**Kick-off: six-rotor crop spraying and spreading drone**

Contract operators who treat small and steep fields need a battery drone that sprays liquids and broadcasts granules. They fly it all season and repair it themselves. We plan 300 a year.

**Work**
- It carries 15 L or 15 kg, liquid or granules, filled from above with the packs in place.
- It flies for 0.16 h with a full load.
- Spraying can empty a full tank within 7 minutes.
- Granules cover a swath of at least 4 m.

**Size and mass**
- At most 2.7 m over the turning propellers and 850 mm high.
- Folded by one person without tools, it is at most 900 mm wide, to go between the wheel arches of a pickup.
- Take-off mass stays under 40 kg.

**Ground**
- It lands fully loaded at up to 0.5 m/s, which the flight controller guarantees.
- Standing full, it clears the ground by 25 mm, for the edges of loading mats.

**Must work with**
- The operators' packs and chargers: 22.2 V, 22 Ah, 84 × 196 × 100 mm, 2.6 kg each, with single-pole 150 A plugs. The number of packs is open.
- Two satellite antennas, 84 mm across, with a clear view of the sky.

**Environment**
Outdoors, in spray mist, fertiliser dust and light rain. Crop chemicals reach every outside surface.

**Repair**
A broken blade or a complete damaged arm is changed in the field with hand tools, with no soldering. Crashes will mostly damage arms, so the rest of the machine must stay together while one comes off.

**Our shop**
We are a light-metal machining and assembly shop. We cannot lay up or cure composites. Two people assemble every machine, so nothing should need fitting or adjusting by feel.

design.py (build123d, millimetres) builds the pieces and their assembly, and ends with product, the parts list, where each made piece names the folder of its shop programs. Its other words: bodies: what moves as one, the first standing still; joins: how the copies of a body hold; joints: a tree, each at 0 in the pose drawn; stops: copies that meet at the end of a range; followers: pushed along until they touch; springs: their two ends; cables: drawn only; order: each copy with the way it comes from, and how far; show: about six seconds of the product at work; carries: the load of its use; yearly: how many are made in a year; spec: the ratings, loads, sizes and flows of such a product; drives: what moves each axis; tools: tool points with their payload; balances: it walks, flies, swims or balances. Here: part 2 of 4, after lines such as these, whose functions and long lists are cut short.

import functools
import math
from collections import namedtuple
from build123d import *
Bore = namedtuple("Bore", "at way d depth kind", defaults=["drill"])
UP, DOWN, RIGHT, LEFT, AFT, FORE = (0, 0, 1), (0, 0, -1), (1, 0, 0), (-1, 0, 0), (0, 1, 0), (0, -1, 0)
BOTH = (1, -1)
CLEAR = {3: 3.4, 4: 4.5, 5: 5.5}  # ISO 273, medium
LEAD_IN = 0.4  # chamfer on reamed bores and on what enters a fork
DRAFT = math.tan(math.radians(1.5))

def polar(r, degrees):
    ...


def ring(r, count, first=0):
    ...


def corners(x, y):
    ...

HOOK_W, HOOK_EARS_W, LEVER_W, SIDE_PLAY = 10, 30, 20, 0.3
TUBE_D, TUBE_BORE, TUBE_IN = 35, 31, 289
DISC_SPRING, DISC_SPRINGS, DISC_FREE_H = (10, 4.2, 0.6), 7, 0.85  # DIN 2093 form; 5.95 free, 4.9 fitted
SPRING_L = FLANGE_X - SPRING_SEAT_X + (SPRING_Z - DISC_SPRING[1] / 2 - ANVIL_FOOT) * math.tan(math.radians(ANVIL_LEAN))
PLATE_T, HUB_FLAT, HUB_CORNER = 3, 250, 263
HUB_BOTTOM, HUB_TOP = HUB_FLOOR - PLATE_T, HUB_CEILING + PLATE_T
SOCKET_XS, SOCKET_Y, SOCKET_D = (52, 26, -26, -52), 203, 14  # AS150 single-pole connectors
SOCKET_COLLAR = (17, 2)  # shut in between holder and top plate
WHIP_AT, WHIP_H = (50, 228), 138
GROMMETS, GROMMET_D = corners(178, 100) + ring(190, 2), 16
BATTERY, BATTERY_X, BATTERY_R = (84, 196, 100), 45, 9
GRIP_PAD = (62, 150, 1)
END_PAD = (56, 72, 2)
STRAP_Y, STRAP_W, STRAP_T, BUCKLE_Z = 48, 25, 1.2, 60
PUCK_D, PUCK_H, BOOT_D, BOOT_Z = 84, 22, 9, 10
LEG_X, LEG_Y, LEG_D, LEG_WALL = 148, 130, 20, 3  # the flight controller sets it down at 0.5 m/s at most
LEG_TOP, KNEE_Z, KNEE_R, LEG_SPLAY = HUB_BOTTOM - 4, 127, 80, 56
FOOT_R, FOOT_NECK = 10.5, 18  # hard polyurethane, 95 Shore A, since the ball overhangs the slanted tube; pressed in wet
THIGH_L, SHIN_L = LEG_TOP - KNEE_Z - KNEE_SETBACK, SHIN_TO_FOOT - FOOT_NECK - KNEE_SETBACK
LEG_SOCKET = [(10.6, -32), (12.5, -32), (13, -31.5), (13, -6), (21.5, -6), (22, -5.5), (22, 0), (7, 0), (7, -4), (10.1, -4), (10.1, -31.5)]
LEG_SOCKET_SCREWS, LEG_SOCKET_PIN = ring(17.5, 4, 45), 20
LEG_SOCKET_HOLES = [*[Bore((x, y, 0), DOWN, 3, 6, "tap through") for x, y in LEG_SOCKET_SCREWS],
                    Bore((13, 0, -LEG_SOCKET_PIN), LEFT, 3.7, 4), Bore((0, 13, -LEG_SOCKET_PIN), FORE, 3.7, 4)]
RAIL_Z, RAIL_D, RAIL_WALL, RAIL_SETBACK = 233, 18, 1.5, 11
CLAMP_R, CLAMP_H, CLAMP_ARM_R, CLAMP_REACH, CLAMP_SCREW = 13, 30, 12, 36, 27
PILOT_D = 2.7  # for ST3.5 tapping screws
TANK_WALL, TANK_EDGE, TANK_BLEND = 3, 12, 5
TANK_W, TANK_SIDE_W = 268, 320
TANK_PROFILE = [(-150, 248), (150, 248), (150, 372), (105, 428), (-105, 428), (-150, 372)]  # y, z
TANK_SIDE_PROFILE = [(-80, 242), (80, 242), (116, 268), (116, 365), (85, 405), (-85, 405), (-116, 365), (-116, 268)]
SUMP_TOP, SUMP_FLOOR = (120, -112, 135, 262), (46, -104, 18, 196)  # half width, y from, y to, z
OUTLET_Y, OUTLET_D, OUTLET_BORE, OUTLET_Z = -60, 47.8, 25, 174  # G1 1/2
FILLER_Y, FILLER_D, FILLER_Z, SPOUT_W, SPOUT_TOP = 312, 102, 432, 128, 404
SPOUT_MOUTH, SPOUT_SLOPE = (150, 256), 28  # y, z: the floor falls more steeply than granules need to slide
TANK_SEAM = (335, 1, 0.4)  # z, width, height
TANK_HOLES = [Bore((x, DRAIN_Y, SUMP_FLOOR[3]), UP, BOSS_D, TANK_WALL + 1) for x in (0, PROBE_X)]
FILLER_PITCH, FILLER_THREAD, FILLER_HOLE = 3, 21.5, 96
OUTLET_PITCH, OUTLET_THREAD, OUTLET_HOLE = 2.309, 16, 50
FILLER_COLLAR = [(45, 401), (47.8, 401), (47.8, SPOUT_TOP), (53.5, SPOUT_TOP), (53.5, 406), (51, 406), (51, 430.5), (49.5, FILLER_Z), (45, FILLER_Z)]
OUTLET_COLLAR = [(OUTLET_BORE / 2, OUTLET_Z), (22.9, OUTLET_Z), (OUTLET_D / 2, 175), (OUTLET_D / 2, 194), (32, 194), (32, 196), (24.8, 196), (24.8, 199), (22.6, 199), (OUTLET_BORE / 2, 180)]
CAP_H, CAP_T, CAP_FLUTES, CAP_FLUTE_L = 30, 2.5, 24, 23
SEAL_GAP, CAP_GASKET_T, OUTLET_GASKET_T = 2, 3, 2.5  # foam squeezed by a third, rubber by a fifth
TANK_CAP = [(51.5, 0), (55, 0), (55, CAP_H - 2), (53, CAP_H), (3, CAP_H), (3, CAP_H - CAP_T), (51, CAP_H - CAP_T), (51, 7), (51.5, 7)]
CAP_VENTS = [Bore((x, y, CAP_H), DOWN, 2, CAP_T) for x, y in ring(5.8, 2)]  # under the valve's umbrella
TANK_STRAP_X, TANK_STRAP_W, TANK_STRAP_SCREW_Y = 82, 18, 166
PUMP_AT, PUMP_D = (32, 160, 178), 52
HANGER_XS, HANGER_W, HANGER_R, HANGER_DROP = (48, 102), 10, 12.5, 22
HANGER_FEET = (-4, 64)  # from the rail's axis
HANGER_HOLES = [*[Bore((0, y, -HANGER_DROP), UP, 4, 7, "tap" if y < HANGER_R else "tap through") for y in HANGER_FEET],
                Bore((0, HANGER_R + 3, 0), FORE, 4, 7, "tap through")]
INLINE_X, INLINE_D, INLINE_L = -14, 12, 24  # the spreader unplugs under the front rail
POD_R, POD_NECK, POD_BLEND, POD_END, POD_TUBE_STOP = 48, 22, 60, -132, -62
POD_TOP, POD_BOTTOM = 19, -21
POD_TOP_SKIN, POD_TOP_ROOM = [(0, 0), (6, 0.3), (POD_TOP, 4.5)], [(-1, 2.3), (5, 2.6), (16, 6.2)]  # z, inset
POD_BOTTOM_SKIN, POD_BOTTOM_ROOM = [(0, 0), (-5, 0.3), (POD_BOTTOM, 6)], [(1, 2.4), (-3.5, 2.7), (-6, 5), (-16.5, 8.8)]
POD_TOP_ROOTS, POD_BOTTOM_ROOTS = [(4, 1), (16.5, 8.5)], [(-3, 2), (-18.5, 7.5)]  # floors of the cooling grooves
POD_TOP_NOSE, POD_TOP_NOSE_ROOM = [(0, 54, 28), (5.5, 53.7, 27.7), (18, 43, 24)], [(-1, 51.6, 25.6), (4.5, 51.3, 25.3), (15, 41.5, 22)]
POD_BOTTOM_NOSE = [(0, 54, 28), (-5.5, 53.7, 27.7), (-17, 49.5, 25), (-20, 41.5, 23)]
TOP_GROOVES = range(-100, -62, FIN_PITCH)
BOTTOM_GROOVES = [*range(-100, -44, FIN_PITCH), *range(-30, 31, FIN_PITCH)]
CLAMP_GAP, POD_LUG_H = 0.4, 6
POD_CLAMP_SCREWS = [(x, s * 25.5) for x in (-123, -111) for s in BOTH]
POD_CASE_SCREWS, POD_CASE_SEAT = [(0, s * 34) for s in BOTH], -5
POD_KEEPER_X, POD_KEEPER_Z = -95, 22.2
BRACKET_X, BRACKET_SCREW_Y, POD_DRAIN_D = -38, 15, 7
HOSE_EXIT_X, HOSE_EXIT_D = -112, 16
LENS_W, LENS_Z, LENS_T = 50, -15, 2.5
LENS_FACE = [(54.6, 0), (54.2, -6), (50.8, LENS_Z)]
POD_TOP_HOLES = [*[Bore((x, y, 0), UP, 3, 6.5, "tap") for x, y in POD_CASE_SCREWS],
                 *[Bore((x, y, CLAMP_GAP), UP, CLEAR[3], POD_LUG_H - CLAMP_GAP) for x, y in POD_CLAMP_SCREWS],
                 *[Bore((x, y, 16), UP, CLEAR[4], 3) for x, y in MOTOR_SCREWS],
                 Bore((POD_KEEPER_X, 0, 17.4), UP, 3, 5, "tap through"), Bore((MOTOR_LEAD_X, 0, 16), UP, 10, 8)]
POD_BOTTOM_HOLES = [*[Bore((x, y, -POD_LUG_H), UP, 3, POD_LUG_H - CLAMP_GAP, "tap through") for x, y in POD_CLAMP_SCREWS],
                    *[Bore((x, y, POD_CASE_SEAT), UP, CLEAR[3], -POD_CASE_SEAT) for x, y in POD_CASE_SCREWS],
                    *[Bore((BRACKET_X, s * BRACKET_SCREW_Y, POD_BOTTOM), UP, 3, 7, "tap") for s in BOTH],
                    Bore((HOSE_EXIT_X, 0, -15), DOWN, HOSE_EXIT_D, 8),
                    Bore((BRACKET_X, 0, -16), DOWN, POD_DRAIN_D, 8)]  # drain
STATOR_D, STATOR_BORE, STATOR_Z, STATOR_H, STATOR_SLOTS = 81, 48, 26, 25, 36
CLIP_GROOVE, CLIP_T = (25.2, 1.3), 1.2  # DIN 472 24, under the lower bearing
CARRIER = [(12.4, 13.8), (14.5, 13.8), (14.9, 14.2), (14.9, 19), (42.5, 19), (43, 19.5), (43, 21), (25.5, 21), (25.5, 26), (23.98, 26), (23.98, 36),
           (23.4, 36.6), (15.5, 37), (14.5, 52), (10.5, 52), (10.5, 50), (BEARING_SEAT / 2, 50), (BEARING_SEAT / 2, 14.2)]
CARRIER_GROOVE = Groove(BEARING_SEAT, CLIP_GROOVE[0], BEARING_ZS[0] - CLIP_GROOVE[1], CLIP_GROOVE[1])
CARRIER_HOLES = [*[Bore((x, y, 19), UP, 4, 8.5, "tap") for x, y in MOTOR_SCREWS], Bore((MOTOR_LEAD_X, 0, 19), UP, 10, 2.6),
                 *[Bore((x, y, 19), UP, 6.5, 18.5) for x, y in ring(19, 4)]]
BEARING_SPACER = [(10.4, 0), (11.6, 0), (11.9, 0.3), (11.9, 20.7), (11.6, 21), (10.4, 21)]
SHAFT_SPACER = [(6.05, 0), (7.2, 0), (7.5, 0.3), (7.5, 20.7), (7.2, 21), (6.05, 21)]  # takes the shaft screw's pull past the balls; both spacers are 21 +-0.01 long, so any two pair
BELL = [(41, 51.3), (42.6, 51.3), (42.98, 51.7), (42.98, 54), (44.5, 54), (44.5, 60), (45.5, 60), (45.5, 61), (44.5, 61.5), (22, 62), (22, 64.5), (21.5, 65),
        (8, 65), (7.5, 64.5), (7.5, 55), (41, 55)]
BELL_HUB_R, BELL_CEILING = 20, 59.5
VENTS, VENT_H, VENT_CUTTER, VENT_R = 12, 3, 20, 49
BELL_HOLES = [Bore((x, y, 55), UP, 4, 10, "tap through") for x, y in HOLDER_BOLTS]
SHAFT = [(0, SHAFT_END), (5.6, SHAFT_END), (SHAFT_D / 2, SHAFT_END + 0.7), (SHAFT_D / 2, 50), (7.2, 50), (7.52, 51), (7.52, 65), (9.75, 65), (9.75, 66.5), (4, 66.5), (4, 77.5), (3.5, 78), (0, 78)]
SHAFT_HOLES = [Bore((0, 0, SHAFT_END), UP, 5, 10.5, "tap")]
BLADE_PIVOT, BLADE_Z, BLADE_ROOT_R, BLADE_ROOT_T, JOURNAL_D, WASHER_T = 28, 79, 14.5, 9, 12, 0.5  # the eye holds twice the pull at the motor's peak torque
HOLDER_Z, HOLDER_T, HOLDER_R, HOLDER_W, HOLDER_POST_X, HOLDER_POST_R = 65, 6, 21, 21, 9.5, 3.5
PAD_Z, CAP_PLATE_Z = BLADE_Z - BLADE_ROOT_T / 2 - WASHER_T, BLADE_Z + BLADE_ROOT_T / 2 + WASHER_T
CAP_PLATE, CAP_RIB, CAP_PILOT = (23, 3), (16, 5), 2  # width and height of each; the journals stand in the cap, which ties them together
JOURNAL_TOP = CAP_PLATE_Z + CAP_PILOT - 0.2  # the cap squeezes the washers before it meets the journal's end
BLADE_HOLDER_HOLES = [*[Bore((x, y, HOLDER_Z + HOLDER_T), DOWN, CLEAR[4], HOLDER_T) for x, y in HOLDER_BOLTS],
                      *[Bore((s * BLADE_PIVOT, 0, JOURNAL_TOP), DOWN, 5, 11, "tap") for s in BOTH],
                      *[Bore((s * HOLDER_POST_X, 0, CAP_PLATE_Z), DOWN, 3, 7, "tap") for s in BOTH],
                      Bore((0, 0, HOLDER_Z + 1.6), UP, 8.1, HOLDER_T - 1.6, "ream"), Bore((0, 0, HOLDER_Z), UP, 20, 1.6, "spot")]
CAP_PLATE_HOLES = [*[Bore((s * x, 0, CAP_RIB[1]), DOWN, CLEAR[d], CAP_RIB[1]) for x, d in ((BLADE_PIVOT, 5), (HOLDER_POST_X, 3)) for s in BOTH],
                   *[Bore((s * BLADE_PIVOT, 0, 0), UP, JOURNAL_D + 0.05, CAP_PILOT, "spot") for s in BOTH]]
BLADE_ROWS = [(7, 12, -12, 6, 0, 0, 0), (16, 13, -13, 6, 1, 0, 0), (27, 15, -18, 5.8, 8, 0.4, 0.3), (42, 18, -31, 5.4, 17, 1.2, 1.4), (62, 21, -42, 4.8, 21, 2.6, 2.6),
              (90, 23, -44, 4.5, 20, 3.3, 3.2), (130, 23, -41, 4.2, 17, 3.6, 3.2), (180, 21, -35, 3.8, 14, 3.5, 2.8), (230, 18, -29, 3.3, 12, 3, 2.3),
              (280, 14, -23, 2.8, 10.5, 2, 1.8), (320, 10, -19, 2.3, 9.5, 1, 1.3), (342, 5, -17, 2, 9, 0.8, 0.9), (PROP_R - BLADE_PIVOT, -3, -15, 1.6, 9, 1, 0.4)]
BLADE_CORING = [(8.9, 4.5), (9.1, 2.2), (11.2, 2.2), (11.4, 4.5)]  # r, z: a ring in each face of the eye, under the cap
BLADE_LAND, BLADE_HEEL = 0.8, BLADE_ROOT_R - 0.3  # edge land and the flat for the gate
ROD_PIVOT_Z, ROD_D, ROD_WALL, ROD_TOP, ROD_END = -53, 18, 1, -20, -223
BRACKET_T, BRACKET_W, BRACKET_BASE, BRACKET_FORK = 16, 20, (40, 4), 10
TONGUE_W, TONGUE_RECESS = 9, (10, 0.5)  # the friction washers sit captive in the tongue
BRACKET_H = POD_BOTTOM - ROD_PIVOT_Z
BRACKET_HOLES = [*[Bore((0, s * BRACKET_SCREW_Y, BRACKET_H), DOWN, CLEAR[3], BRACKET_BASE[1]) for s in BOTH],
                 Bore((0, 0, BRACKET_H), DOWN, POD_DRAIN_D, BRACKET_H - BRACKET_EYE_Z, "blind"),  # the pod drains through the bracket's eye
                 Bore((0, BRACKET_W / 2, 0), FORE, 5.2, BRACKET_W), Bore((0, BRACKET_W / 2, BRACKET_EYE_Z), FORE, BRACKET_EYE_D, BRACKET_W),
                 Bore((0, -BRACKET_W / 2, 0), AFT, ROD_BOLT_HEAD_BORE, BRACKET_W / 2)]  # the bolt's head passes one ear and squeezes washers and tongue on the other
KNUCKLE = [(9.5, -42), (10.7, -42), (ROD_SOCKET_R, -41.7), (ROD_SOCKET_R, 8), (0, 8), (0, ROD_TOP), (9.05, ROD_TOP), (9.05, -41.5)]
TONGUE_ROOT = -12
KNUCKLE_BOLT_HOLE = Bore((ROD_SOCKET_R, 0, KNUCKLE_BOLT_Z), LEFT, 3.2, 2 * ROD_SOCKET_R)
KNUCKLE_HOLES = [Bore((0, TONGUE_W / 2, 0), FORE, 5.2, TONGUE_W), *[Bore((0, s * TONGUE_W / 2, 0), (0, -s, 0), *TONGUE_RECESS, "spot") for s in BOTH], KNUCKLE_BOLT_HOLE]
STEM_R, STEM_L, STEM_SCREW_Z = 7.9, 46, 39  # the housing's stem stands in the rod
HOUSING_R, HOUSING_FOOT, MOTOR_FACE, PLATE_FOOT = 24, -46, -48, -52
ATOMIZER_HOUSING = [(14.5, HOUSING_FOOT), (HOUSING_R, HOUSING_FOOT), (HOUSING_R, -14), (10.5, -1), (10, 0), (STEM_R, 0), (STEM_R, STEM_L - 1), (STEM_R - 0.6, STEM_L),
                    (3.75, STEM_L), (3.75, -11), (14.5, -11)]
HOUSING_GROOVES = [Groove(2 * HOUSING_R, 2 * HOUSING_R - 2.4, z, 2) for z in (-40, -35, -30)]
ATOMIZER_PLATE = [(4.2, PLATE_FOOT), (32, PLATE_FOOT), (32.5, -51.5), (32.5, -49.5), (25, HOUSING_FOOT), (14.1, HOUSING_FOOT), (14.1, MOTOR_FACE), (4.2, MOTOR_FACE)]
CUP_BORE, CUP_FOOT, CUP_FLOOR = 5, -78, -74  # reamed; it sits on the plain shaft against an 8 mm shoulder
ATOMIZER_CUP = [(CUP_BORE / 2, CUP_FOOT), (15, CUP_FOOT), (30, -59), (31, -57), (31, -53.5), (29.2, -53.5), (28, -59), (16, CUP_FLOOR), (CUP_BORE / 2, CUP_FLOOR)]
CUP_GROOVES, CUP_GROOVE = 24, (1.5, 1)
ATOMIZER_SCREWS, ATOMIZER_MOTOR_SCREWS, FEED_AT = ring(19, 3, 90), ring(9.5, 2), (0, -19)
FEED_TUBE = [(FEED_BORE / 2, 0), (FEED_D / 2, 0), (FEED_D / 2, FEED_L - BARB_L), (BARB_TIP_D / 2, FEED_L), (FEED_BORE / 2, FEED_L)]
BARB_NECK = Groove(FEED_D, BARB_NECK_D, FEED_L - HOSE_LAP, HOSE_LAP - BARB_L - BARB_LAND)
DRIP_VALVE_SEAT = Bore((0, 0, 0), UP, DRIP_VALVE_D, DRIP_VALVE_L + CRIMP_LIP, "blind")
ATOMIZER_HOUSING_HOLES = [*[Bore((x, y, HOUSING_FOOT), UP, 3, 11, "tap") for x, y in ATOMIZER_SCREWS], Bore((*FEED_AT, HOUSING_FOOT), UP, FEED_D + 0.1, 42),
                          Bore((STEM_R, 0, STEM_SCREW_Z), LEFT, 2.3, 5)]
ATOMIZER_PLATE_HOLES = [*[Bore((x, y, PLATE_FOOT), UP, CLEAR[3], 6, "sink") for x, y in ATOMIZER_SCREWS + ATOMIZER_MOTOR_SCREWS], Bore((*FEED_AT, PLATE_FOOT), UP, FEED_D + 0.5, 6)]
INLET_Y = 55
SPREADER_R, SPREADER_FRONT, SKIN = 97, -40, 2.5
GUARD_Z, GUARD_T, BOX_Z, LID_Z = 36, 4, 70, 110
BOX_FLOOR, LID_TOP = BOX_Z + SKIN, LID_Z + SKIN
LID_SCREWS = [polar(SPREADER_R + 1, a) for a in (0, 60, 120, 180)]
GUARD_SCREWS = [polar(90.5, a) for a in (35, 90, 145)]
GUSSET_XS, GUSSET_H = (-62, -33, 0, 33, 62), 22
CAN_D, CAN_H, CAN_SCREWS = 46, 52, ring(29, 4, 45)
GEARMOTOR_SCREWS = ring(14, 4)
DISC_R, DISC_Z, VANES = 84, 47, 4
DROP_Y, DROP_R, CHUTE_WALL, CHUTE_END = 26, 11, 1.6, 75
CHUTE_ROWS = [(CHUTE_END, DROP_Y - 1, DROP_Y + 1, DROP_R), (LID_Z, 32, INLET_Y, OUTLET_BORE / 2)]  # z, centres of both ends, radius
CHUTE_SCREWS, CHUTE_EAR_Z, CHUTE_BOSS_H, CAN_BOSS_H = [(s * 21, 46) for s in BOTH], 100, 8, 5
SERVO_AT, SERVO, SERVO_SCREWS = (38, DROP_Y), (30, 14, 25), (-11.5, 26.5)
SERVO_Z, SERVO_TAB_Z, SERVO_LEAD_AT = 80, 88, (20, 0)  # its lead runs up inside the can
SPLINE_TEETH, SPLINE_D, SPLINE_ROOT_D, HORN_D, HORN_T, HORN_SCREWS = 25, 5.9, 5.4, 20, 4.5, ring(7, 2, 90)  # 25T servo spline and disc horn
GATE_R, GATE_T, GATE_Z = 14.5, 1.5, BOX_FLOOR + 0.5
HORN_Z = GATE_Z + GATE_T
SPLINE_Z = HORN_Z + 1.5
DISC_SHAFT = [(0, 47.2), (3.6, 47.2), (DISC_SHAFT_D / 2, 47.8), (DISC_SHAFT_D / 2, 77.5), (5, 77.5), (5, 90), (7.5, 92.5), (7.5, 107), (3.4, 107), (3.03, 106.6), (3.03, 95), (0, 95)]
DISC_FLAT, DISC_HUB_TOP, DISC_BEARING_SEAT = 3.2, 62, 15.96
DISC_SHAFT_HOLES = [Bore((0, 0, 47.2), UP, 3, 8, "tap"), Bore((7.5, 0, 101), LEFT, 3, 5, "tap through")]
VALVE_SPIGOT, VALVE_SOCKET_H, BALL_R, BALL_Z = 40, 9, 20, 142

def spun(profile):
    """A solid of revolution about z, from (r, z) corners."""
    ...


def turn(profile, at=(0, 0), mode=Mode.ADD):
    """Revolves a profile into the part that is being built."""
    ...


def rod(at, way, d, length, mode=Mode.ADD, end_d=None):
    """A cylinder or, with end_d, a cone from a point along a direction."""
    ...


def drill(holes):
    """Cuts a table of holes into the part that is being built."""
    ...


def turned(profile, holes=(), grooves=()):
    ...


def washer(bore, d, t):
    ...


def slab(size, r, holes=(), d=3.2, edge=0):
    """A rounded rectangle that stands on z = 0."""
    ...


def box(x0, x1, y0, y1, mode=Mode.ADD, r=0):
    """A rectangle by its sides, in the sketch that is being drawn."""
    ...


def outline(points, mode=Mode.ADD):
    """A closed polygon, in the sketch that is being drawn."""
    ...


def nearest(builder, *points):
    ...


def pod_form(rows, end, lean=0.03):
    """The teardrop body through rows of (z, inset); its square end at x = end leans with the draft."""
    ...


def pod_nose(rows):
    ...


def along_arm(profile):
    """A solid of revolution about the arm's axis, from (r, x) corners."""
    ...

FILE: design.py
def pod_half(side, skin, nose, roots, grooves, room):
    """What both halves share: the ribbed shell, the tube's seat and the clamp lugs. side: 1 above the arm's axis, -1 below."""
    with BuildPart() as part:
        add(pod_form(skin, POD_END))
        with BuildSketch(Plane.XZ):
            for x in grooves:
                outline([(x - 1.1, side * 7), (x + 1.1, side * 7), (x + 1.8, side * 22), (x - 1.8, side * 22)])
        extrude(amount=POD_R + 1, both=True, mode=Mode.SUBTRACT)
        add(pod_form(roots, POD_END + 10))
        add(pod_nose(nose))
        spine = along_arm([(0, POD_END + 1.2), (23, POD_END + 1.9), (23, POD_END + 5), (20.4, POD_END + 5.3), (20.4, POD_TUBE_STOP), (15, POD_TUBE_STOP + 14), (0, POD_TUBE_STOP + 14)])
        add(split(spine, Plane.XY, Keep.TOP if side > 0 else Keep.BOTTOM, mode=Mode.PRIVATE))
        with BuildSketch():
            box(POD_CLAMP_SCREWS[0][0] - 5.5, POD_CLAMP_SCREWS[-1][0] + 5.5, -30.5, 30.5, r=4.5)
        extrude(amount=POD_LUG_H, dir=(0, 0, side), taper=2)
        add(split(pod_form(room, POD_END), Plane((POD_TUBE_STOP + 4, 0, 0), z_dir=(1, 0, -side * 0.3)), mode=Mode.PRIVATE), mode=Mode.SUBTRACT)
        add(along_arm([(0, POD_END - 1), (TUBE_D / 2, POD_END - 1), (TUBE_D / 2, POD_TUBE_STOP), (14.5, POD_TUBE_STOP + 1), (14.5, POD_TUBE_STOP + 16), (0, POD_TUBE_STOP + 18)]), mode=Mode.SUBTRACT)
        with BuildSketch():  # the halves stay apart along the tube, so that the screws squeeze it
            box(POD_END - 1, POD_TUBE_STOP, -POD_R, POD_R)
        extrude(amount=CLAMP_GAP, both=True, mode=Mode.SUBTRACT)
    return part.part


def lens_window(play=0):
    with BuildPart() as window:
        with BuildSketch(Plane.YZ.offset(30)):
            outline([(s * (LENS_W / 2 - play - inset), z) for s, inset, z in ((1, 0, 0), (-1, 0, 0), (-1, 2, LENS_Z + play), (1, 2, LENS_Z + play))])
        extrude(amount=POD_R)
    return window.part


@functools.cache
def pod_top_casting():
    with BuildPart() as part:
        add(pod_half(1, POD_TOP_SKIN, POD_TOP_NOSE, POD_TOP_ROOTS, TOP_GROOVES, POD_TOP_ROOM))
        add(pod_nose(POD_TOP_NOSE_ROOM), mode=Mode.SUBTRACT)
        for x, y in POD_CASE_SCREWS:
            rod((x, y, 0), UP, 6, 16.5, end_d=7.4)
        rod((POD_KEEPER_X, 0, 18.5), UP, 8, POD_KEEPER_Z - 18.5, end_d=7)
        rod((0, 0, POD_TOP), DOWN, 30.2, 3, Mode.SUBTRACT, 29.9)  # register of the stator carrier
    return part.part


def make_pod_top():
    with BuildPart() as part:
        add(pod_top_casting())
        drill(POD_TOP_HOLES)
    return part.part


@functools.cache
def pod_bottom_casting():
    with BuildPart() as part:
        add(pod_half(-1, POD_BOTTOM_SKIN, POD_BOTTOM_NOSE, POD_BOTTOM_ROOTS, BOTTOM_GROOVES, POD_BOTTOM_ROOM))
        for x, y in POD_CASE_SCREWS:
            rod((x, y, 0), DOWN, 10, 17, end_d=11.6)
            rod((x, y, POD_BOTTOM), UP, 10.6, 4, end_d=11.6)
            rod((x, y, POD_CASE_SEAT), DOWN, 6.2, POD_CASE_SEAT - POD_BOTTOM, Mode.SUBTRACT, 7.6)
        for s in BOTH:
            rod((BRACKET_X, s * BRACKET_SCREW_Y, -10), DOWN, 6.4, 7, end_d=7.2)
        add(lens_window(), mode=Mode.SUBTRACT)
    return part.part


def make_pod_bottom():
    with BuildPart() as part:
        add(pod_bottom_casting())
        drill(POD_BOTTOM_HOLES)
    return part.part


def make_lamp_lens():
    with BuildPart() as part:
        turn(LENS_FACE + [(r - LENS_T, z) for r, z in LENS_FACE[::-1]])
        add(lens_window(0.1), mode=Mode.INTERSECT)
    return part.part


# ================================================================ Motor and propeller
def make_stator_carrier():
    return turned(CARRIER, CARRIER_HOLES, [CARRIER_GROOVE])


def make_bearing_spacer():
    return turned(BEARING_SPACER)


def make_shaft_spacer():
    return turned(SHAFT_SPACER)


def make_rotor_shaft():
    return turned(SHAFT, SHAFT_HOLES)


def make_motor_bell():
    with BuildPart() as part:
        turn(BELL)
        turn([(BELL_HUB_R, 54), (41, 54), (41, BELL_CEILING), (BELL_HUB_R, BELL_CEILING)], mode=Mode.SUBTRACT)
        with BuildSketch(Plane.XY.offset(BELL_CEILING)):
            with PolarLocations(VENT_R, VENTS):
                Circle(VENT_CUTTER / 2)
        extrude(amount=-VENT_H, mode=Mode.SUBTRACT)
        drill(BELL_HOLES)
    return part.part


def make_blade_holder():
    r = JOURNAL_D / 2
    with BuildPart() as part:
        with BuildSketch(Plane.XY.offset(HOLDER_Z)) as base:
            Circle(HOLDER_R)
            SlotCenterToCenter(2 * BLADE_PIVOT, HOLDER_W)
            fillet(nearest(base, *corners(18, HOLDER_W / 2)), 6)
        extrude(amount=HOLDER_T)
        for s in BOTH:
            turn([(0, HOLDER_Z), (HOLDER_W / 2, HOLDER_Z), (HOLDER_W / 2, PAD_Z), (r, PAD_Z), (r, JOURNAL_TOP - LEAD_IN), (r - LEAD_IN, JOURNAL_TOP), (0, JOURNAL_TOP)], (s * BLADE_PIVOT, 0))
            rod((s * HOLDER_POST_X, 0, HOLDER_Z), UP, 2 * HOLDER_POST_R, CAP_PLATE_Z - HOLDER_Z)
        drill(BLADE_HOLDER_HOLES)
    return part.part


def make_holder_cap():
    with BuildPart() as part:
        for width, height in (CAP_PLATE, CAP_RIB):
            with BuildSketch():
                SlotCenterToCenter(2 * BLADE_PIVOT, width)
            extrude(amount=height)
        drill(CAP_PLATE_HOLES)
    return part.part


def aerofoil(row, hand):
    """One cambered section, with a narrow land at both edges. hand: 1 leads toward +y."""
    x, lead, trail, thick, pitch, rise, camber = row

    def point(u, side):
        y = lead + (trail - lead) * u
        swell = (thick - BLADE_LAND) * 3.1 * u ** 0.68 * (1 - u)
        return Vector(x, hand * y, rise + y * math.tan(math.radians(pitch)) + 4 * camber * u * (1 - u) + side * (BLADE_LAND + swell) / 2)

    upper, lower = ([point(u, side) for u in (0, 0.06, 0.2, 0.4, 0.6, 0.8, 1)] for side in BOTH)
    return Wire([Edge.make_spline(upper, parameters=list(range(7))), Edge.make_line(upper[-1], lower[-1]),
                 Edge.make_spline(lower[::-1], parameters=list(range(7))), Edge.make_line(lower[0], upper[0])])


def blade(hand):
    half, r = BLADE_ROOT_T / 2, JOURNAL_D / 2 + 0.1
    with BuildPart() as part:
        add(Solid.make_loft([aerofoil(row, hand) for row in BLADE_ROWS]))
        turn([(r, -half), (BLADE_ROOT_R - 0.2, -half), (BLADE_ROOT_R, 0), (BLADE_ROOT_R - 0.2, half), (r, half)])
        for s in BOTH:
            turn([(r, s * z) for r, z in BLADE_CORING], mode=Mode.SUBTRACT)
        rod((-BLADE_HEEL, 0, 0), LEFT, 10, 1, Mode.SUBTRACT)
    return part.part


def make_propeller_blade_ccw():
    return blade(1)


def make_propeller_blade_cw():
    return blade(-1)


# ================================================================ Legs and cradle
LEG_HOLES = [Bore((*polar(LEG_D / 2, a), z), (*polar(-1, a), 0), PILOT_D, LEG_WALL + 1) for z in (HUB_BOTTOM - LEG_SOCKET_PIN, RAIL_Z) for a in (45, -45)]


def make_leg():
    with BuildPart() as part:
        with BuildLine(Plane.XZ):
            thigh = Line((0, LEG_TOP), (0, LEG_TOP - THIGH_L))
            knee = CenterArc((KNEE_R, LEG_TOP - THIGH_L), KNEE_R, 180, LEG_SPLAY)
            Line(knee @ 1, knee @ 1 + (knee % 1) * SHIN_L)
        with BuildSketch(Plane.XY.offset(LEG_TOP)):
            Circle(LEG_D / 2)
            Circle(LEG_D / 2 - LEG_WALL, mode=Mode.SUBTRACT)
        sweep()
        drill(LEG_HOLES)
    return part.part


def make_foot():
    plug = LEG_D / 2 - LEG_WALL + 0.4
    with BuildPart() as part:
        Sphere(FOOT_R)
        turn([(0, 0), (8.5, 0), (8.5, 8), (10.2, 10), (10.2, FOOT_NECK), (plug, FOOT_NECK), (plug, FOOT_NECK + 18), (plug - 1.5, FOOT_NECK + 22), (0, FOOT_NECK + 22)])
    return part.part


def make_leg_socket():
    return turned(LEG_SOCKET, LEG_SOCKET_HOLES)


CLAMP_HOLES = [Bore((CLAMP_R + 0.5, 0, 0), LEFT, 3.7, 4.5), Bore((0, CLAMP_R + 0.5, 0), FORE, 3.7, 4.5),
               Bore((-CLAMP_SCREW, CLAMP_ARM_R + 0.5, 0), FORE, 3.7, 4.5), Bore((CLAMP_ARM_R + 0.5, -CLAMP_SCREW, 0), LEFT, 3.7, 4.5)]


def clamp_bores():
    """The rooms for the two rails."""
    r = RAIL_D / 2 + 0.05
    return [Plane((0, 0, 0), UP, way) * spun([(0, 2), (r - 0.05, 2), (r + 0.27, CLAMP_REACH + 0.3), (0, CLAMP_REACH + 0.3)]) for way in (LEFT, FORE)]


def clamp_leg_bore():
    half, r = CLAMP_H / 2, LEG_D / 2 + 0.05
    return spun([(0, -half), (r + 0.15, -half), (r, 0), (r + 0.15, half), (0, half)])


def corner_clamp_moulding():
    half = CLAMP_H / 2
    with BuildPart() as part:
        turn([(0, -half), (CLAMP_R - 0.3, -half), (CLAMP_R, 0), (CLAMP_R - 0.3, half), (0, half)])
        for way in (LEFT, FORE):
            add(Plane((0, 0, 0), UP, way) * spun([(0, 2), (CLAMP_ARM_R, 2), (CLAMP_ARM_R, CLAMP_REACH - 0.3), (0, CLAMP_REACH)]))
        for hole in CLAMP_HOLES:
            rod(hole.at, hole.way, 6, 2, end_d=9)
        add(clamp_leg_bore(), mode=Mode.SUBTRACT)
        add(clamp_bores(), mode=Mode.SUBTRACT)
    return part.part


def make_corner_clamp():
    with BuildPart() as part:
        add(corner_clamp_moulding())
        drill(CLAMP_HOLES)
    return part.part


def rail_holes(leg):
    return [Bore((s * (leg - CLAMP_SCREW), RAIL_D / 2, 0), FORE, PILOT_D, 3) for s in BOTH]


def rail(leg):
    with BuildPart() as part:
        with BuildSketch(Plane.YZ):
            Circle(RAIL_D / 2)
            Circle(RAIL_D / 2 - RAIL_WALL, mode=Mode.SUBTRACT)
        extrude(amount=leg - RAIL_SETBACK, both=True)
        drill(rail_holes(leg))
    return part.part


def make_cross_rail():
    return rail(LEG_X)


def make_side_rail():
    return rail(LEG_Y)


def make_pump_hanger():
    with BuildPart() as part:
        with BuildSketch(Plane.YZ) as side:
            box(-HANGER_R, HANGER_R + 3, -HANGER_DROP, HANGER_R)
            box(0, HANGER_FEET[1] + 6, -HANGER_DROP, 7 - HANGER_DROP)
            fillet(nearest(side, (-HANGER_R, HANGER_R), (HANGER_R + 3, HANGER_R), (HANGER_R + 3, 7 - HANGER_DROP)), 8)
            Circle(RAIL_D / 2 + 0.1, mode=Mode.SUBTRACT)
        extrude(amount=HANGER_W / 2, both=True)
        drill(HANGER_HOLES)
    return part.part


# ================================================================ Tank
def lobe(solid, inset, r=TANK_EDGE):
    """A convex block with all its edges rounded, less a wall."""
    if inset:
        solid = solid.offset_3d([], -inset, kind=Kind.INTERSECTION)
    return solid.fillet(r - inset, solid.edges())


def creases(part):
    """The edges at which two faces meet at an angle."""
    normals = {}
    for face in part.faces():
        for edge in face.edges():
            normals.setdefault(edge, []).append(face.normal_at(edge @ 0.5))
    return ShapeList(edge for edge, pair in normals.items() if pair[0].dot(pair[-1]) < 0.999)


@functools.cache
def tank_form(inset):
    """The tank's skin or, with inset, its room."""
    lobes = [lobe(Solid.extrude(Face(Wire.make_polygon([(-width / 2, y, z) for y, z in profile])), (width, 0, 0)), inset)
             for profile, width in ((TANK_PROFILE, TANK_W), (TANK_SIDE_PROFILE, TANK_SIDE_W))]
    top, floor = ([(w, y0, z), (w, y1, z), (-w, y1, z), (-w, y0, z)] for w, y0, y1, z in (SUMP_TOP, SUMP_FLOOR))
    lid = [(x, y, z + 40) for x, y, z in top]
    sides = [[a[k - 1], a[k], b[k], b[k - 1]] for a, b in ((floor, top), (top, lid)) for k in range(4)]
    lobes.append(lobe(Solid(Shell([Face(Wire.make_polygon(p)) for p in (floor[::-1], lid, *sides)])).fix(), inset, 10))
    with BuildPart() as spout:
        with BuildSketch(Plane.XY.offset(SPOUT_TOP - inset)):
            box(inset - SPOUT_W / 2, SPOUT_W / 2 - inset, TANK_SIDE_PROFILE[4][0] + inset, FILLER_Y)
            with Locations((0, FILLER_Y)):
                Circle(SPOUT_W / 2 - inset)
        extrude(amount=TANK_PROFILE[0][1] + 1 + 2 * inset - SPOUT_TOP)
        split(bisect_by=Plane((0, *SPOUT_MOUTH), RIGHT, (0, *polar(1, 90 + SPOUT_SLOPE))).offset(inset))
        fillet(creases(spout.part), 10 - inset)
    lobes.append(spout.solid())
    with BuildPart() as form:
        for solid in lobes:
            add(solid)
        fillet(creases(form.part), TANK_BLEND + inset)
    return form.part


TANK_OPENINGS = [Bore((0, FILLER_Y, SPOUT_TOP), DOWN, FILLER_HOLE, TANK_WALL + 2), Bore((0, OUTLET_Y, SUMP_FLOOR[3]), UP, OUTLET_HOLE, TANK_WALL + 2)]


@functools.cache
def tank_skin():
    z, width, height = TANK_SEAM
    with BuildPart() as part:
        add(tank_form(0))
        waist = section(section_by=Plane.XY.offset(z), mode=Mode.PRIVATE).face().outer_wire()
        seam = Solid.extrude(Face(waist.offset_2d(height)), (0, 0, width))
        add(split(seam, Plane((0, SPOUT_MOUTH[0] + TANK_BLEND + 1, 0), z_dir=FORE), mode=Mode.PRIVATE))
    return part.part


def make_tank():
    with BuildPart() as part:
        add(tank_skin())
        add(tank_form(TANK_WALL), mode=Mode.SUBTRACT)
        drill(TANK_OPENINGS)
        drill(TANK_HOLES)
    return part.part


def make_filler_collar():
    return turned(FILLER_COLLAR)


def make_outlet_collar():
    return turned(OUTLET_COLLAR)


def make_tank_cap():
    with BuildPart() as part:
        turn(TANK_CAP)
        with BuildSketch(Plane.XY.offset(CAP_H)):
            with PolarLocations(TANK_CAP[1][0] + 7.5, CAP_FLUTES):
                Circle(9)
        extrude(amount=-CAP_FLUTE_L, mode=Mode.SUBTRACT)
        drill(CAP_VENTS)
    return part.part


def make_cap_gasket():
    return washer(FILLER_D - 12, FILLER_D - 0.6, CAP_GASKET_T)


def make_outlet_gasket():
    return washer(OUTLET_BORE + 3, OUTLET_D - 3.2, OUTLET_GASKET_T)


# ================================================================ Atomizer
def make_rod_bracket():
    with BuildPart() as part:
        with BuildSketch(Plane.XZ):
            box(-BRACKET_T / 2, BRACKET_T / 2, 0, BRACKET_H)
            Circle(BRACKET_T / 2)
        extrude(amount=BRACKET_W / 2, both=True)
        with BuildSketch(Plane.XY.offset(BRACKET_H)):
            RectangleRounded(BRACKET_T, BRACKET_BASE[0], 4)
        extrude(amount=-BRACKET_BASE[1])
        with BuildSketch(Plane.XZ.offset(-BRACKET_FORK / 2)):  # the fork's floor stops the tongue plumb and folded; its play lies on the side of the bolt's head
            Rectangle(BRACKET_T + 2, BRACKET_T)
        extrude(amount=BRACKET_FORK + 2 * SIDE_PLAY, mode=Mode.SUBTRACT)
        drill(BRACKET_HOLES)
    return part.part


def make_rod_knuckle():
    with BuildPart() as part:
        turn(KNUCKLE)
        split(bisect_by=Plane.XY.offset(TONGUE_ROOT), keep=Keep.BOTTOM)
        with BuildSketch(Plane.XZ) as tongue:
            box(-BRACKET_T / 2, BRACKET_T / 2, TONGUE_ROOT, BRACKET_T / 2)
            fillet(nearest(tongue, (-BRACKET_T / 2, BRACKET_T / 2)), BRACKET_T / 2 + 0.8)
        extrude(amount=TONGUE_W / 2, both=True)
        drill(KNUCKLE_HOLES)
    return part.part


ROD_HOLES = [KNUCKLE_BOLT_HOLE, Bore((ROD_D / 2, 0, ROD_END + STEM_SCREW_Z), LEFT, 3.2, 2),
             Bore((0, ROD_D / 2, ROD_TOP - 40), FORE, 6, 2)]  # the motor's lead runs down inside


def make_atomizer_rod():
    return turned([(ROD_D / 2 - ROD_WALL, ROD_END), (ROD_D / 2, ROD_END), (ROD_D / 2, ROD_TOP), (ROD_D / 2 - ROD_WALL, ROD_TOP)], ROD_HOLES)

def make_atomizer_housing():
    return turned(ATOMIZER_HOUSING, ATOMIZER_HOUSING_HOLES, HOUSING_GROOVES)


def make_feed_tube():
    return turned(FEED_TUBE, [DRIP_VALVE_SEAT], [BARB_NECK])


def make_atomizer_plate():
    return turned(ATOMIZER_PLATE, ATOMIZER_PLATE_HOLES)


def make_atomizer_cup():
    with BuildPart() as part:
        turn(ATOMIZER_CUP)
        with BuildSketch(Plane.XY.offset(ATOMIZER_CUP[4][1])):
            with PolarLocations(30, CUP_GROOVES):
                Rectangle(6, CUP_GROOVE[0])
        extrude(amount=-CUP_GROOVE[1], mode=Mode.SUBTRACT)
    return part.part


# ================================================================ Spreader
def spreader_plan(z, inset):
    """Round behind the disc's axis, flatter before it."""
    with BuildSketch(Plane.XY.offset(z)) as plan:
        Circle(SPREADER_R - inset)
        front_r = (SPREADER_R ** 2 + SPREADER_FRONT ** 2) / (-2 * SPREADER_FRONT)
        with Locations((0, SPREADER_FRONT + front_r)):
            Circle(front_r - inset, mode=Mode.INTERSECT)
    return plan.sketch


def spreader_body(seat_d):
    height = LID_Z - BOX_FLOOR
    with BuildPart() as part:
        rod((0, 0, BOX_Z), UP, 2 * SPREADER_R + 1, SKIN)
        extrude(spreader_plan(BOX_FLOOR, 0), height, taper=0.7)
        for x in GUSSET_XS:
            foot = Vector(x * 1.15, -math.sqrt((SPREADER_R - 1.5) ** 2 - (x * 1.15) ** 2), BOX_FLOOR)
            heel = Vector(x, SPREADER_FRONT + x * x / 260 + 2, BOX_FLOOR)
            side = (foot - heel).cross(Vector(UP)).normalized()
            peak = heel + Vector(0, 0, GUSSET_H)
            tip = peak + (foot - heel).normalized()
            add(Solid.make_loft([Wire.make_polygon([a - side * w, b - side * w, b + side * w, a + side * w]) for a, b, w in ((heel, foot, 1.1), (peak, tip, 0.7))], ruled=True))
        extrude(spreader_plan(BOX_FLOOR, 3), height, taper=-0.7, mode=Mode.SUBTRACT)
        for x, y in LID_SCREWS:
            rod((x, y, BOX_Z), UP, 7.6, LID_Z - BOX_Z, end_d=6.6)
            rod((x, y, LID_Z), DOWN, 2.4, 10, Mode.SUBTRACT, 2.2)
            rod((x, y, BOX_Z), UP, 4.2, LID_Z - BOX_Z - 10, Mode.SUBTRACT, 3.2)
        turn([(10.8, BOX_FLOOR), (10.6, BOX_FLOOR + 5), (8.4, BOX_FLOOR + 5), (seat_d / 2, BOX_FLOOR + seat_d / 2 - 3.4), (seat_d / 2, BOX_FLOOR)])  # seat of a 688 bearing
        rod((0, 0, BOX_Z), UP, 13, SKIN, Mode.SUBTRACT)
        rod((0, DROP_Y, BOX_Z), UP, 2 * DROP_R + 4, SKIN, Mode.SUBTRACT)
        rod((*SERVO_AT, BOX_Z), UP, HORN_D + 1.5, SKIN, Mode.SUBTRACT)
        for x, y in GUARD_SCREWS:
            rod((x, y, BOX_Z), UP, 3.3, SKIN, Mode.SUBTRACT)
    return part.part


def make_spreader_body():
    return spreader_body(DISC_BEARING_SEAT)


def make_spreader_lid():
    with BuildPart() as part:
        extrude(spreader_plan(LID_Z, 0.3), SKIN)
        for x, y in LID_SCREWS:
            rod((x, y, LID_Z), UP, 8, SKIN)
            rod((x, y, LID_Z), UP, 3.3, SKIN, Mode.SUBTRACT)
        rod((0, INLET_Y, LID_TOP), UP, VALVE_SPIGOT + 5, VALVE_SOCKET_H, end_d=VALVE_SPIGOT + 4.6)
        rod((0, INLET_Y, LID_TOP), UP, VALVE_SPIGOT + 0.05, VALVE_SOCKET_H, Mode.SUBTRACT, VALVE_SPIGOT + 0.25)
        rod((0, INLET_Y, LID_Z), UP, OUTLET_BORE, SKIN, Mode.SUBTRACT)
        for points, high, depth in ((CAN_SCREWS, CAN_BOSS_H, CAN_BOSS_H + SKIN), (CHUTE_SCREWS, CHUTE_BOSS_H, CHUTE_BOSS_H + 0.5)):
            for x, y in points:
                rod((x, y, LID_Z), DOWN, 6.2, high, end_d=6)
                rod((x, y, LID_Z - high), UP, 2.3, depth, Mode.SUBTRACT)
        for x in SERVO_SCREWS:
            at = (SERVO_AT[0] + x, SERVO_AT[1], SERVO_TAB_Z + 2)
            rod(at, UP, 4.6, LID_Z - at[2], end_d=5.2)
            rod(at, UP, 1.7, 7, Mode.SUBTRACT)
        rod((0, 0, LID_Z), UP, 12.2, SKIN, Mode.SUBTRACT)
        rod((*SERVO_LEAD_AT, LID_Z), UP, 3, SKIN, Mode.SUBTRACT)
        for x, y in GEARMOTOR_SCREWS:
            rod((x, y, LID_Z), UP, CLEAR[3], SKIN, Mode.SUBTRACT)
    return part.part


def make_spreader_can():
    r = CAN_D / 2
    with BuildPart() as part:
        with BuildSketch():
            for angle in (45, 135):
                SlotCenterToCenter(2 * math.hypot(*CAN_SCREWS[0]), 8, rotation=angle)
            Circle(r - 1, mode=Mode.SUBTRACT)
            with Locations(*CAN_SCREWS):
                Circle(1.65, mode=Mode.SUBTRACT)
        extrude(amount=2)
        turn([(r - 1.7, 0), (r + 0.3, 0), (r - 0.7, CAN_H - 1.5), (r - 2.2, CAN_H), (3, CAN_H), (3, CAN_H - 2), (r - 3.2, CAN_H - 2), (r - 2.7, CAN_H - 2.5)])
    return part.part


def make_spreader_guard():
    r = SPREADER_R - 2
    with BuildPart() as part:
        turn([(r - 3, GUARD_Z + GUARD_T), (r, GUARD_Z + GUARD_T), (r - 0.4, BOX_Z), (r - 2.6, BOX_Z)])
        split(bisect_by=Plane((0, 0, GUARD_Z), z_dir=(0, 1, -DRAFT)))  # the baffle shields the rear half
        turn([(r - 10, GUARD_Z), (r + 0.1, GUARD_Z), (r, GUARD_Z + GUARD_T), (r - 9.9, GUARD_Z + GUARD_T)])
        for x, y in GUARD_SCREWS:
            rod((x, y, GUARD_Z), UP, 7.6, BOX_Z - GUARD_Z, end_d=6.6)
            rod((x, y, BOX_Z), DOWN, 2.4, 10, Mode.SUBTRACT, 2.2)
            rod((x, y, GUARD_Z), UP, 4.2, BOX_Z - GUARD_Z - 10, Mode.SUBTRACT, 3.4)
        for k in range(1, 8):
            rod((*polar(r - 5, 180 + 22.5 * k), GUARD_Z), UP, 4, GUARD_T, Mode.SUBTRACT, 4.2)
    return part.part


def make_spreader_disc():
    top = DISC_Z + SKIN
    with BuildPart() as part:
        rod((0, 0, DISC_Z), UP, 2 * DISC_R, SKIN, end_d=2 * DISC_R - 0.2)
        rod((0, 0, top), UP, 14, DISC_HUB_TOP - top, end_d=13.5)
        for k in range(VANES):
            rows = [(5, DISC_R - 1, 1.1, top), (5, DISC_R - 4, 0.8, DISC_HUB_TOP - 0.5)]
            add(Solid.make_loft([Wire.make_polygon([(a, -w, z), (b, -w, z), (b, w, z), (a, w, z)]) for a, b, w, z in rows], ruled=True).rotate(Axis.Z, 8 + 360 * k / VANES))
        with BuildSketch(Plane.XY.offset(DISC_Z)):
            Circle(4.05)
            box(DISC_FLAT + 0.05, 5, -5, 5, Mode.SUBTRACT)
        extrude(amount=DISC_HUB_TOP - DISC_Z, taper=-0.5, mode=Mode.SUBTRACT)
    return part.part


def make_disc_shaft():
    with BuildPart() as part:
        turn(DISC_SHAFT)
        with BuildSketch(Plane.XZ):
            box(DISC_FLAT, 5, DISC_Z, DISC_HUB_TOP)
        extrude(amount=5, both=True, mode=Mode.SUBTRACT)
        drill(DISC_SHAFT_HOLES)
    return part.part


def make_spreader_gate():
    with BuildPart() as part:
        with BuildSketch():
            SlotCenterPoint((-SERVO_AT[0] / 2, 0), (0, 0), 2 * GATE_R - 4)
            with Locations((-SERVO_AT[0], 0)):
                Circle(GATE_R)
            with Locations((0, 0), *HORN_SCREWS):
                Circle(1.6, mode=Mode.SUBTRACT)
        extrude(amount=GATE_T)
    return part.part


def chute_form(wall):
    with BuildPart() as form:
        for z, front, rear, r in CHUTE_ROWS:
            with BuildSketch(Plane.XY.offset(z)):
                SlotCenterPoint((0, (front + rear) / 2), (0, rear), 2 * (r + wall))
        loft(ruled=True)
    return form.part


def make_spreader_chute():
    with BuildPart() as part:
        add(chute_form(CHUTE_WALL))
        with BuildSketch(Plane.XY.offset(CHUTE_EAR_Z)):
            SlotCenterPoint((0, CHUTE_SCREWS[0][1]), CHUTE_SCREWS[0], 8)
            with Locations(*CHUTE_SCREWS):
                Circle(1.65, mode=Mode.SUBTRACT)
        extrude(amount=LID_Z - CHUTE_BOSS_H - CHUTE_EAR_Z)
        add(chute_form(0), mode=Mode.SUBTRACT)
    return part.part


# ================================================================ Bought parts
def screw(d, length, head, key, shank=()):
    """A screw from its head's (r, z) corners; the shank points down."""
    top = head[-1][1]
    with BuildPart() as part:
        turn([(0, -length), (0.38 * d, -length), (d / 2, 0.12 * d - length), *shank, *head, (0, top)])
        with BuildSketch(Plane.XY.offset(top)):
            RegularPolygon(key / 2, 6, major_radius=False)
        extrude(amount=-0.35 * d, mode=Mode.SUBTRACT)
    return part.part


@functools.cache
def cap_screw(d, length):
    r, key = {3: (2.75, 2.5), 4: (3.5, 3), 5: (4.25, 4)}[d]
    return screw(d, length, [(d / 2, 0), (r, 0), (r, 0.9 * d), (0.9 * r, d)], key)


@functools.cache
def button_screw(d, length):
    return screw(d, length, [(d / 2, 0), (0.95 * d, 0), (0.95 * d, 0.08 * d), (0.86 * d, 0.22 * d), (0.42 * d, 0.55 * d)], {3: 2, 4: 2.5, 5: 3}[d])


@functools.cache
def sunk_screw(length):
    return screw(3, length, [(1.5, -1.86), (3.36, 0)], 2)


@functools.cache
def tapping_screw(d, length):
    with BuildPart() as part:
        turn([(0, -length), (0.1 * d, -length), (d / 2, 0.8 * d - length), (d / 2, 0), (0.95 * d, 0), (0.95 * d, 0.48 * d), (0.62 * d, 0.83 * d), (0, 0.83 * d)])
        with BuildSketch(Plane.XY.offset(0.83 * d)):
            for angle in (0, 90):
                Rectangle(d, 0.2 * d, rotation=angle)
        extrude(amount=-0.4 * d, mode=Mode.SUBTRACT)
    return part.part


SHOULDER = {6: (5, 9.5, 5, 4.5, 3), 5: (4, 8, 4.5, 4, 2.5), 4: (3, 4, 3.5, 1.8, 2)}  # thread, its length, head radius, head height, key


def shoulder_screw(d, length):
    thread, tail, r, high, key = SHOULDER[d]
    return screw(thread, length + tail, [(d / 2 - 0.02, 0), (r, 0), (r, high - 0.4), (r - 0.4, high)], key,
                 [(thread / 2, -length), (d / 2 - 0.2, -length), (d / 2 - 0.02, LEAD_IN - length)])


def disc_springs():
    """A stack as fitted: its rim stands on z = 0, its bore's edge bears at the top."""
    (outside, bore, t), high = DISC_SPRING, SPRING_L / DISC_SPRINGS
    with BuildPart() as part:
        for k in range(DISC_SPRINGS):
            (a, b), land = (outside / 2, bore / 2)[::(-1) ** k], 0.2 * (-1) ** k
            turn([(r, k * high + z) for r, z in ((a, 0), (a, t), (b + land, high), (b, high), (b, high - t), (a - land, 0))])
    return part.part


def o_ring(bore, cord):
    with BuildPart() as part:
        Torus((bore + cord) / 2, cord / 2)
    return part.part


def bore_circlip():
    with BuildPart() as part:
        with BuildSketch():
            Circle(CLIP_GROOVE[0] / 2)
            Circle(10.2, mode=Mode.SUBTRACT)
            lugs = [polar(10.3, s * 25) for s in BOTH]
            with Locations(*lugs):
                Circle(2)
                Circle(1, mode=Mode.SUBTRACT)
            box(0, CLIP_GROOVE[0], -2.6, 2.6, Mode.SUBTRACT)
        extrude(amount=-CLIP_T)
    return part.part


def nut(d, flats, high, crown):
    with BuildPart() as part:
        with BuildSketch():
            RegularPolygon(flats / 2, 6, major_radius=False)
            Circle(d / 2, mode=Mode.SUBTRACT)
        extrude(amount=high)
        if crown:
            turn(crown)
    return part.part


@functools.cache
def lock_nut(d):
    flats, high, top = {3: (5.5, 2.4, 4), 4: (7, 3.2, 5), 5: (8, 4.7, 6.2)}[d]
    return nut(d, flats, high, [(d / 2, high), (0.47 * flats, high), (0.4 * flats, top), (d / 2, top)])


def dome_nut():
    return nut(4, 7, 3.2, [(2, 3.2), (3.25, 3.2), (3.25, 5), (2.6, 6.9), (1.3, 7.8), (0, 8), (0, 5.5), (2, 5.5)])


def set_screw(d, length):
    return screw(d, length, [(d / 2, 0)], d / 2)


def pin(d, length):
    return turned([(0, 0), (0.4 * d, 0), (d / 2, 0.2 * d), (d / 2, length - 0.2 * d), (0.4 * d, length), (0, length)])


def battery():
    with BuildPart() as part:
        with BuildSketch(Plane.XZ):
            box(-BATTERY[0] / 2, BATTERY[0] / 2, 0, BATTERY[2], r=BATTERY_R)
        extrude(amount=BATTERY[1] / 2, both=True)
        fillet(part.faces().filter_by(Axis.Y).edges(), 4)
    return part.part


def battery_end_pad():
    return slab(END_PAD, 18, edge=1)


def battery_strap():
    w, low = BATTERY[0] / 2, -GRIP_PAD[2] - PLATE_T
    with BuildPart() as part:
        for t, mode in ((STRAP_T, Mode.ADD), (0, Mode.SUBTRACT)):
            with BuildSketch(Plane.XZ) as loop:
                box(-w - t, w + t, low - t, BATTERY[2] + t)
                fillet(loop.vertices().group_by(Axis.Y)[-1], BATTERY_R + t)
            extrude(amount=STRAP_W / 2, both=True, mode=mode)
        with BuildSketch(Plane.YZ.offset(w + STRAP_T)):
            with Locations((0, BUCKLE_Z)):
                RectangleRounded(STRAP_W + 7, 14, 3)
                RectangleRounded(STRAP_W + 1, 7, 1, mode=Mode.SUBTRACT)
        extrude(amount=2)
    return part.part


def tank_strap():
    back = TANK_PROFILE[1][0]
    with BuildPart() as part:
        with BuildSketch(Plane.YZ):
            run = [(LEG_Y + 8.3, RAIL_Z - 3.5), (back, TANK_PROFILE[1][1] + 9), (back, HUB_BOTTOM)]
            outline(run + [(y + STRAP_T, z) for y, z in run[::-1]])
            box(back, TANK_STRAP_SCREW_Y + 9, HUB_BOTTOM - STRAP_T, HUB_BOTTOM)
            with Locations((LEG_Y, RAIL_Z)):
                Circle(RAIL_D / 2 + STRAP_T)
                Circle(RAIL_D / 2, mode=Mode.SUBTRACT)
        extrude(amount=TANK_STRAP_W / 2, both=True)
        drill([Bore((0, TANK_STRAP_SCREW_Y, HUB_BOTTOM), DOWN, 3.2, STRAP_T)])
    return part.part


def cable_tie(tube_r, lead_r, apart):
    """Round a tube along z and a lead on its -y side."""
    side = math.degrees(math.acos((tube_r - lead_r) / apart))
    with BuildPart() as part:
        with BuildSketch():
            for t, mode in ((0.9, Mode.ADD), (0, Mode.SUBTRACT)):
                (x0, y0), (x1, y1) = polar(tube_r + t, side - 90), polar(lead_r + t, side - 90)
                with BuildLine():
                    ThreePointArc((x0, y0), (0, tube_r + t), (-x0, y0))
                    ThreePointArc((-x1, y1 - apart), (0, -apart - lead_r - t), (x1, y1 - apart))
                    for s in BOTH:
                        Line((s * x0, y0), (s * x1, y1 - apart))
                make_face(mode=mode)
            box(tube_r + 0.3, tube_r + 4, -2, 2)
        extrude(amount=1.5, both=True)
    return part.part


def power_socket(plus):
    """Plus has its pin in the socket and minus in the plug, so neither fits the other; a shroud covers each."""
    r, (collar, high) = SOCKET_D / 2, SOCKET_COLLAR
    contact = [(3.5, 4), (3.5, 15), (3, 16), (0, 16)] if plus else [(4.7, 4), (4.7, 17), (3.5, 17), (3.5, 4), (0, 4)]
    return turned([(0, -16), (3.5, -16), (3.5, -12), (r, -12), (r, -high), (collar / 2, -high), (collar / 2, 0), (r, 0), (r, 19), (6, 19), (6, 4), *contact])


def power_plug(plus):
    grip = [(r, 28 + 3 * k + dz) for k in range(4) for r, dz in ((8, 0), (7.2, 1), (8, 2))]
    contact = [(0, 18), (3.5, 18), (3.5, 5)] if plus else [(0, 7), (3, 7), (3.5, 8), (3.5, 18), (4.9, 18), (4.9, 5)]
    return turned([*contact, (5.8, 5), (5.8, 19), (8, 19), *grip, (8, 41), (5, 46), (0, 46)])


def antenna_puck():
    with BuildPart() as part:
        Cylinder(PUCK_D / 2, PUCK_H - 2, align=(Align.CENTER, Align.CENTER, Align.MIN))
        fillet(part.edges().filter_by(GeomType.CIRCLE), 9)
        rod((0, 0, PUCK_H - 2), UP, 60, 2, end_d=48)
        turn([(30.5, PUCK_H - 3), (31.7, PUCK_H - 3), (31.7, PUCK_H), (30.5, PUCK_H)], mode=Mode.SUBTRACT)  # seam of the cover
        rod((0, -PUCK_D / 2, BOOT_Z), AFT, BOOT_D, 3, Mode.SUBTRACT)
    return part.part


def antenna_boot():
    return turned([(0, -3), (BOOT_D / 2, -3), (BOOT_D / 2, 1.5), (3, 4), (0, 4)])


def whip_antenna():
    return turned([(0, -9), (3, -9), (3, 0), (5, 0), (5, 28), (4, 32), (3.2, WHIP_H - 2), (2, WHIP_H), (0, WHIP_H)])


def status_lamp():
    with BuildPart() as part:
        add(slab((30, 30, 9), 3, edge=1))
        rod((0, 0, 9), UP, 8, 1.5, end_d=5)
    return part.part


def grommet():
    r = GROMMET_D / 2
    return turned([(6, -1.5), (r, -1.5), (r + 0.9, -0.5), (r + 0.9, 0), (r, 0), (r, PLATE_T), (r + 2.5, PLATE_T), (r + 2.5, PLATE_T + 1.5), (6, PLATE_T + 1.5)])


def hose_bush():
    r = HOSE_EXIT_D / 2
    return turned([(r - 0.3, -1.2), (r + 1.5, -1.2), (r + 1.5, 0), (r + 0.2, 0), (r + 0.2, 5), (r - 0.4, 5.8), (r - 1, 5), (r - 1, -0.4)])


def stator():
    top = STATOR_Z + STATOR_H
    with BuildPart() as part:
        with BuildSketch(Plane.XY.offset(STATOR_Z)):
            Circle(STATOR_D / 2)
            Circle(STATOR_BORE / 2, mode=Mode.SUBTRACT)
            with PolarLocations(STATOR_D / 2, STATOR_SLOTS):
                Rectangle(2.4, 1.8, mode=Mode.SUBTRACT)
        extrude(amount=STATOR_H)
        turn([(28, STATOR_Z), (29.5, STATOR_Z - 3), (37.5, STATOR_Z - 3), (39, STATOR_Z), (39, top), (37.5, top + 3), (29.5, top + 3), (28, top)])
    return part.part


def atomizer_motor():
    return turned([(4.05, MOTOR_FACE), (14, MOTOR_FACE), (14, MOTOR_FACE + 36), (0, MOTOR_FACE + 36), (0, -20), (4.05, -20)],
                  [Bore((x, y, MOTOR_FACE), UP, 3, 5) for x, y in ATOMIZER_MOTOR_SCREWS])


def atomizer_motor_shaft():
    r = CUP_BORE / 2 - 0.005
    return turned([(0, CUP_FOOT - 4.5), (2, CUP_FOOT - 4.5), (2, CUP_FOOT + 1), (r - 0.3, CUP_FOOT + 1), (r, CUP_FOOT + 1.3), (r, CUP_FLOOR), (4, CUP_FLOOR), (4, -20.1), (0, -20.1)])


def gearmotor():
    return turned([(3.05, LID_Z), (6, LID_Z), (6, LID_TOP), (18.5, LID_TOP), (18.5, LID_TOP + 19), (16.5, LID_TOP + 19), (16.5, LID_TOP + 45), (0, LID_TOP + 45),
                   (0, LID_TOP + 12), (3.05, LID_TOP + 12)], [Bore((x, y, LID_TOP), UP, 3, 5) for x, y in GEARMOTOR_SCREWS])


def gearmotor_shaft():
    with BuildPart() as part:
        rod((0, 0, 96), UP, 6, LID_TOP + 11.9 - 96)
        with BuildSketch(Plane.XZ):
            box(2.5, 4, 96, 108)
        extrude(amount=4, both=True, mode=Mode.SUBTRACT)
    return part.part


def servo():
    with BuildPart() as part:
        with BuildSketch(Plane.XY.offset(SERVO_Z)):
            box(-SERVO[1] / 2, SERVO[0] - SERVO[1] / 2, -SERVO[1] / 2, SERVO[1] / 2, r=1.5)
        extrude(amount=SERVO[2])
        with BuildSketch(Plane.XY.offset(SERVO_TAB_Z)):
            box(SERVO_SCREWS[0] - 2.5, SERVO_SCREWS[1] + 2.5, -4, 4, r=1.5)
        extrude(amount=2)
        drill([Bore((0, 0, SERVO_Z), UP, 7.1, 10), *[Bore((x, 0, SERVO_TAB_Z), UP, 2.5, 2) for x in SERVO_SCREWS]])
    return part.part


def spline(play=0):
    outline([polar((SPLINE_D, SPLINE_ROOT_D)[k % 2] / 2 + play, 180 * k / SPLINE_TEETH) for k in range(2 * SPLINE_TEETH)])


def servo_output():
    with BuildPart() as part:
        with BuildSketch(Plane.XY.offset(SPLINE_Z)):
            spline()
        extrude(amount=SERVO_Z - SPLINE_Z)
        rod((0, 0, SERVO_Z), UP, 7, 9.9)
        drill([Bore((0, 0, SPLINE_Z), UP, 3, 7)])
    return part.part


def servo_horn():
    with BuildPart() as part:
        rod((0, 0, HORN_Z), UP, HORN_D, HORN_T)
        with BuildSketch(Plane.XY.offset(SPLINE_Z)):
            spline(0.01)
        extrude(amount=HORN_T, mode=Mode.SUBTRACT)
        drill([Bore((0, 0, HORN_Z), UP, 3.2, HORN_T), *[Bore((x, y, HORN_Z), UP, 3, HORN_T) for x, y in HORN_SCREWS]])
    return part.part


def inline_connector():
    """One half, from the mating face to the cable."""
    return turned([(0, 0), (INLINE_D / 2, 0), (INLINE_D / 2, 14), (5, 15), (3.5, INLINE_L), (0, INLINE_L)])


PUMP_FEET = [(x - PUMP_AT[0], LEG_Y + y - PUMP_AT[1]) for x in HANGER_XS for y in HANGER_FEET]
PUMP_TOP, PUMP_PORT_X = RAIL_Z - HANGER_DROP - PUMP_AT[2], -32
PUMP_SEAMS, PUMP_HEAD_SCREWS = (-5, -46), [Bore(at, RIGHT, 3, 8) for at in (*[(-60, y, z) for y, z in ring(32, 4, 45)], (-82, 0, 0))]
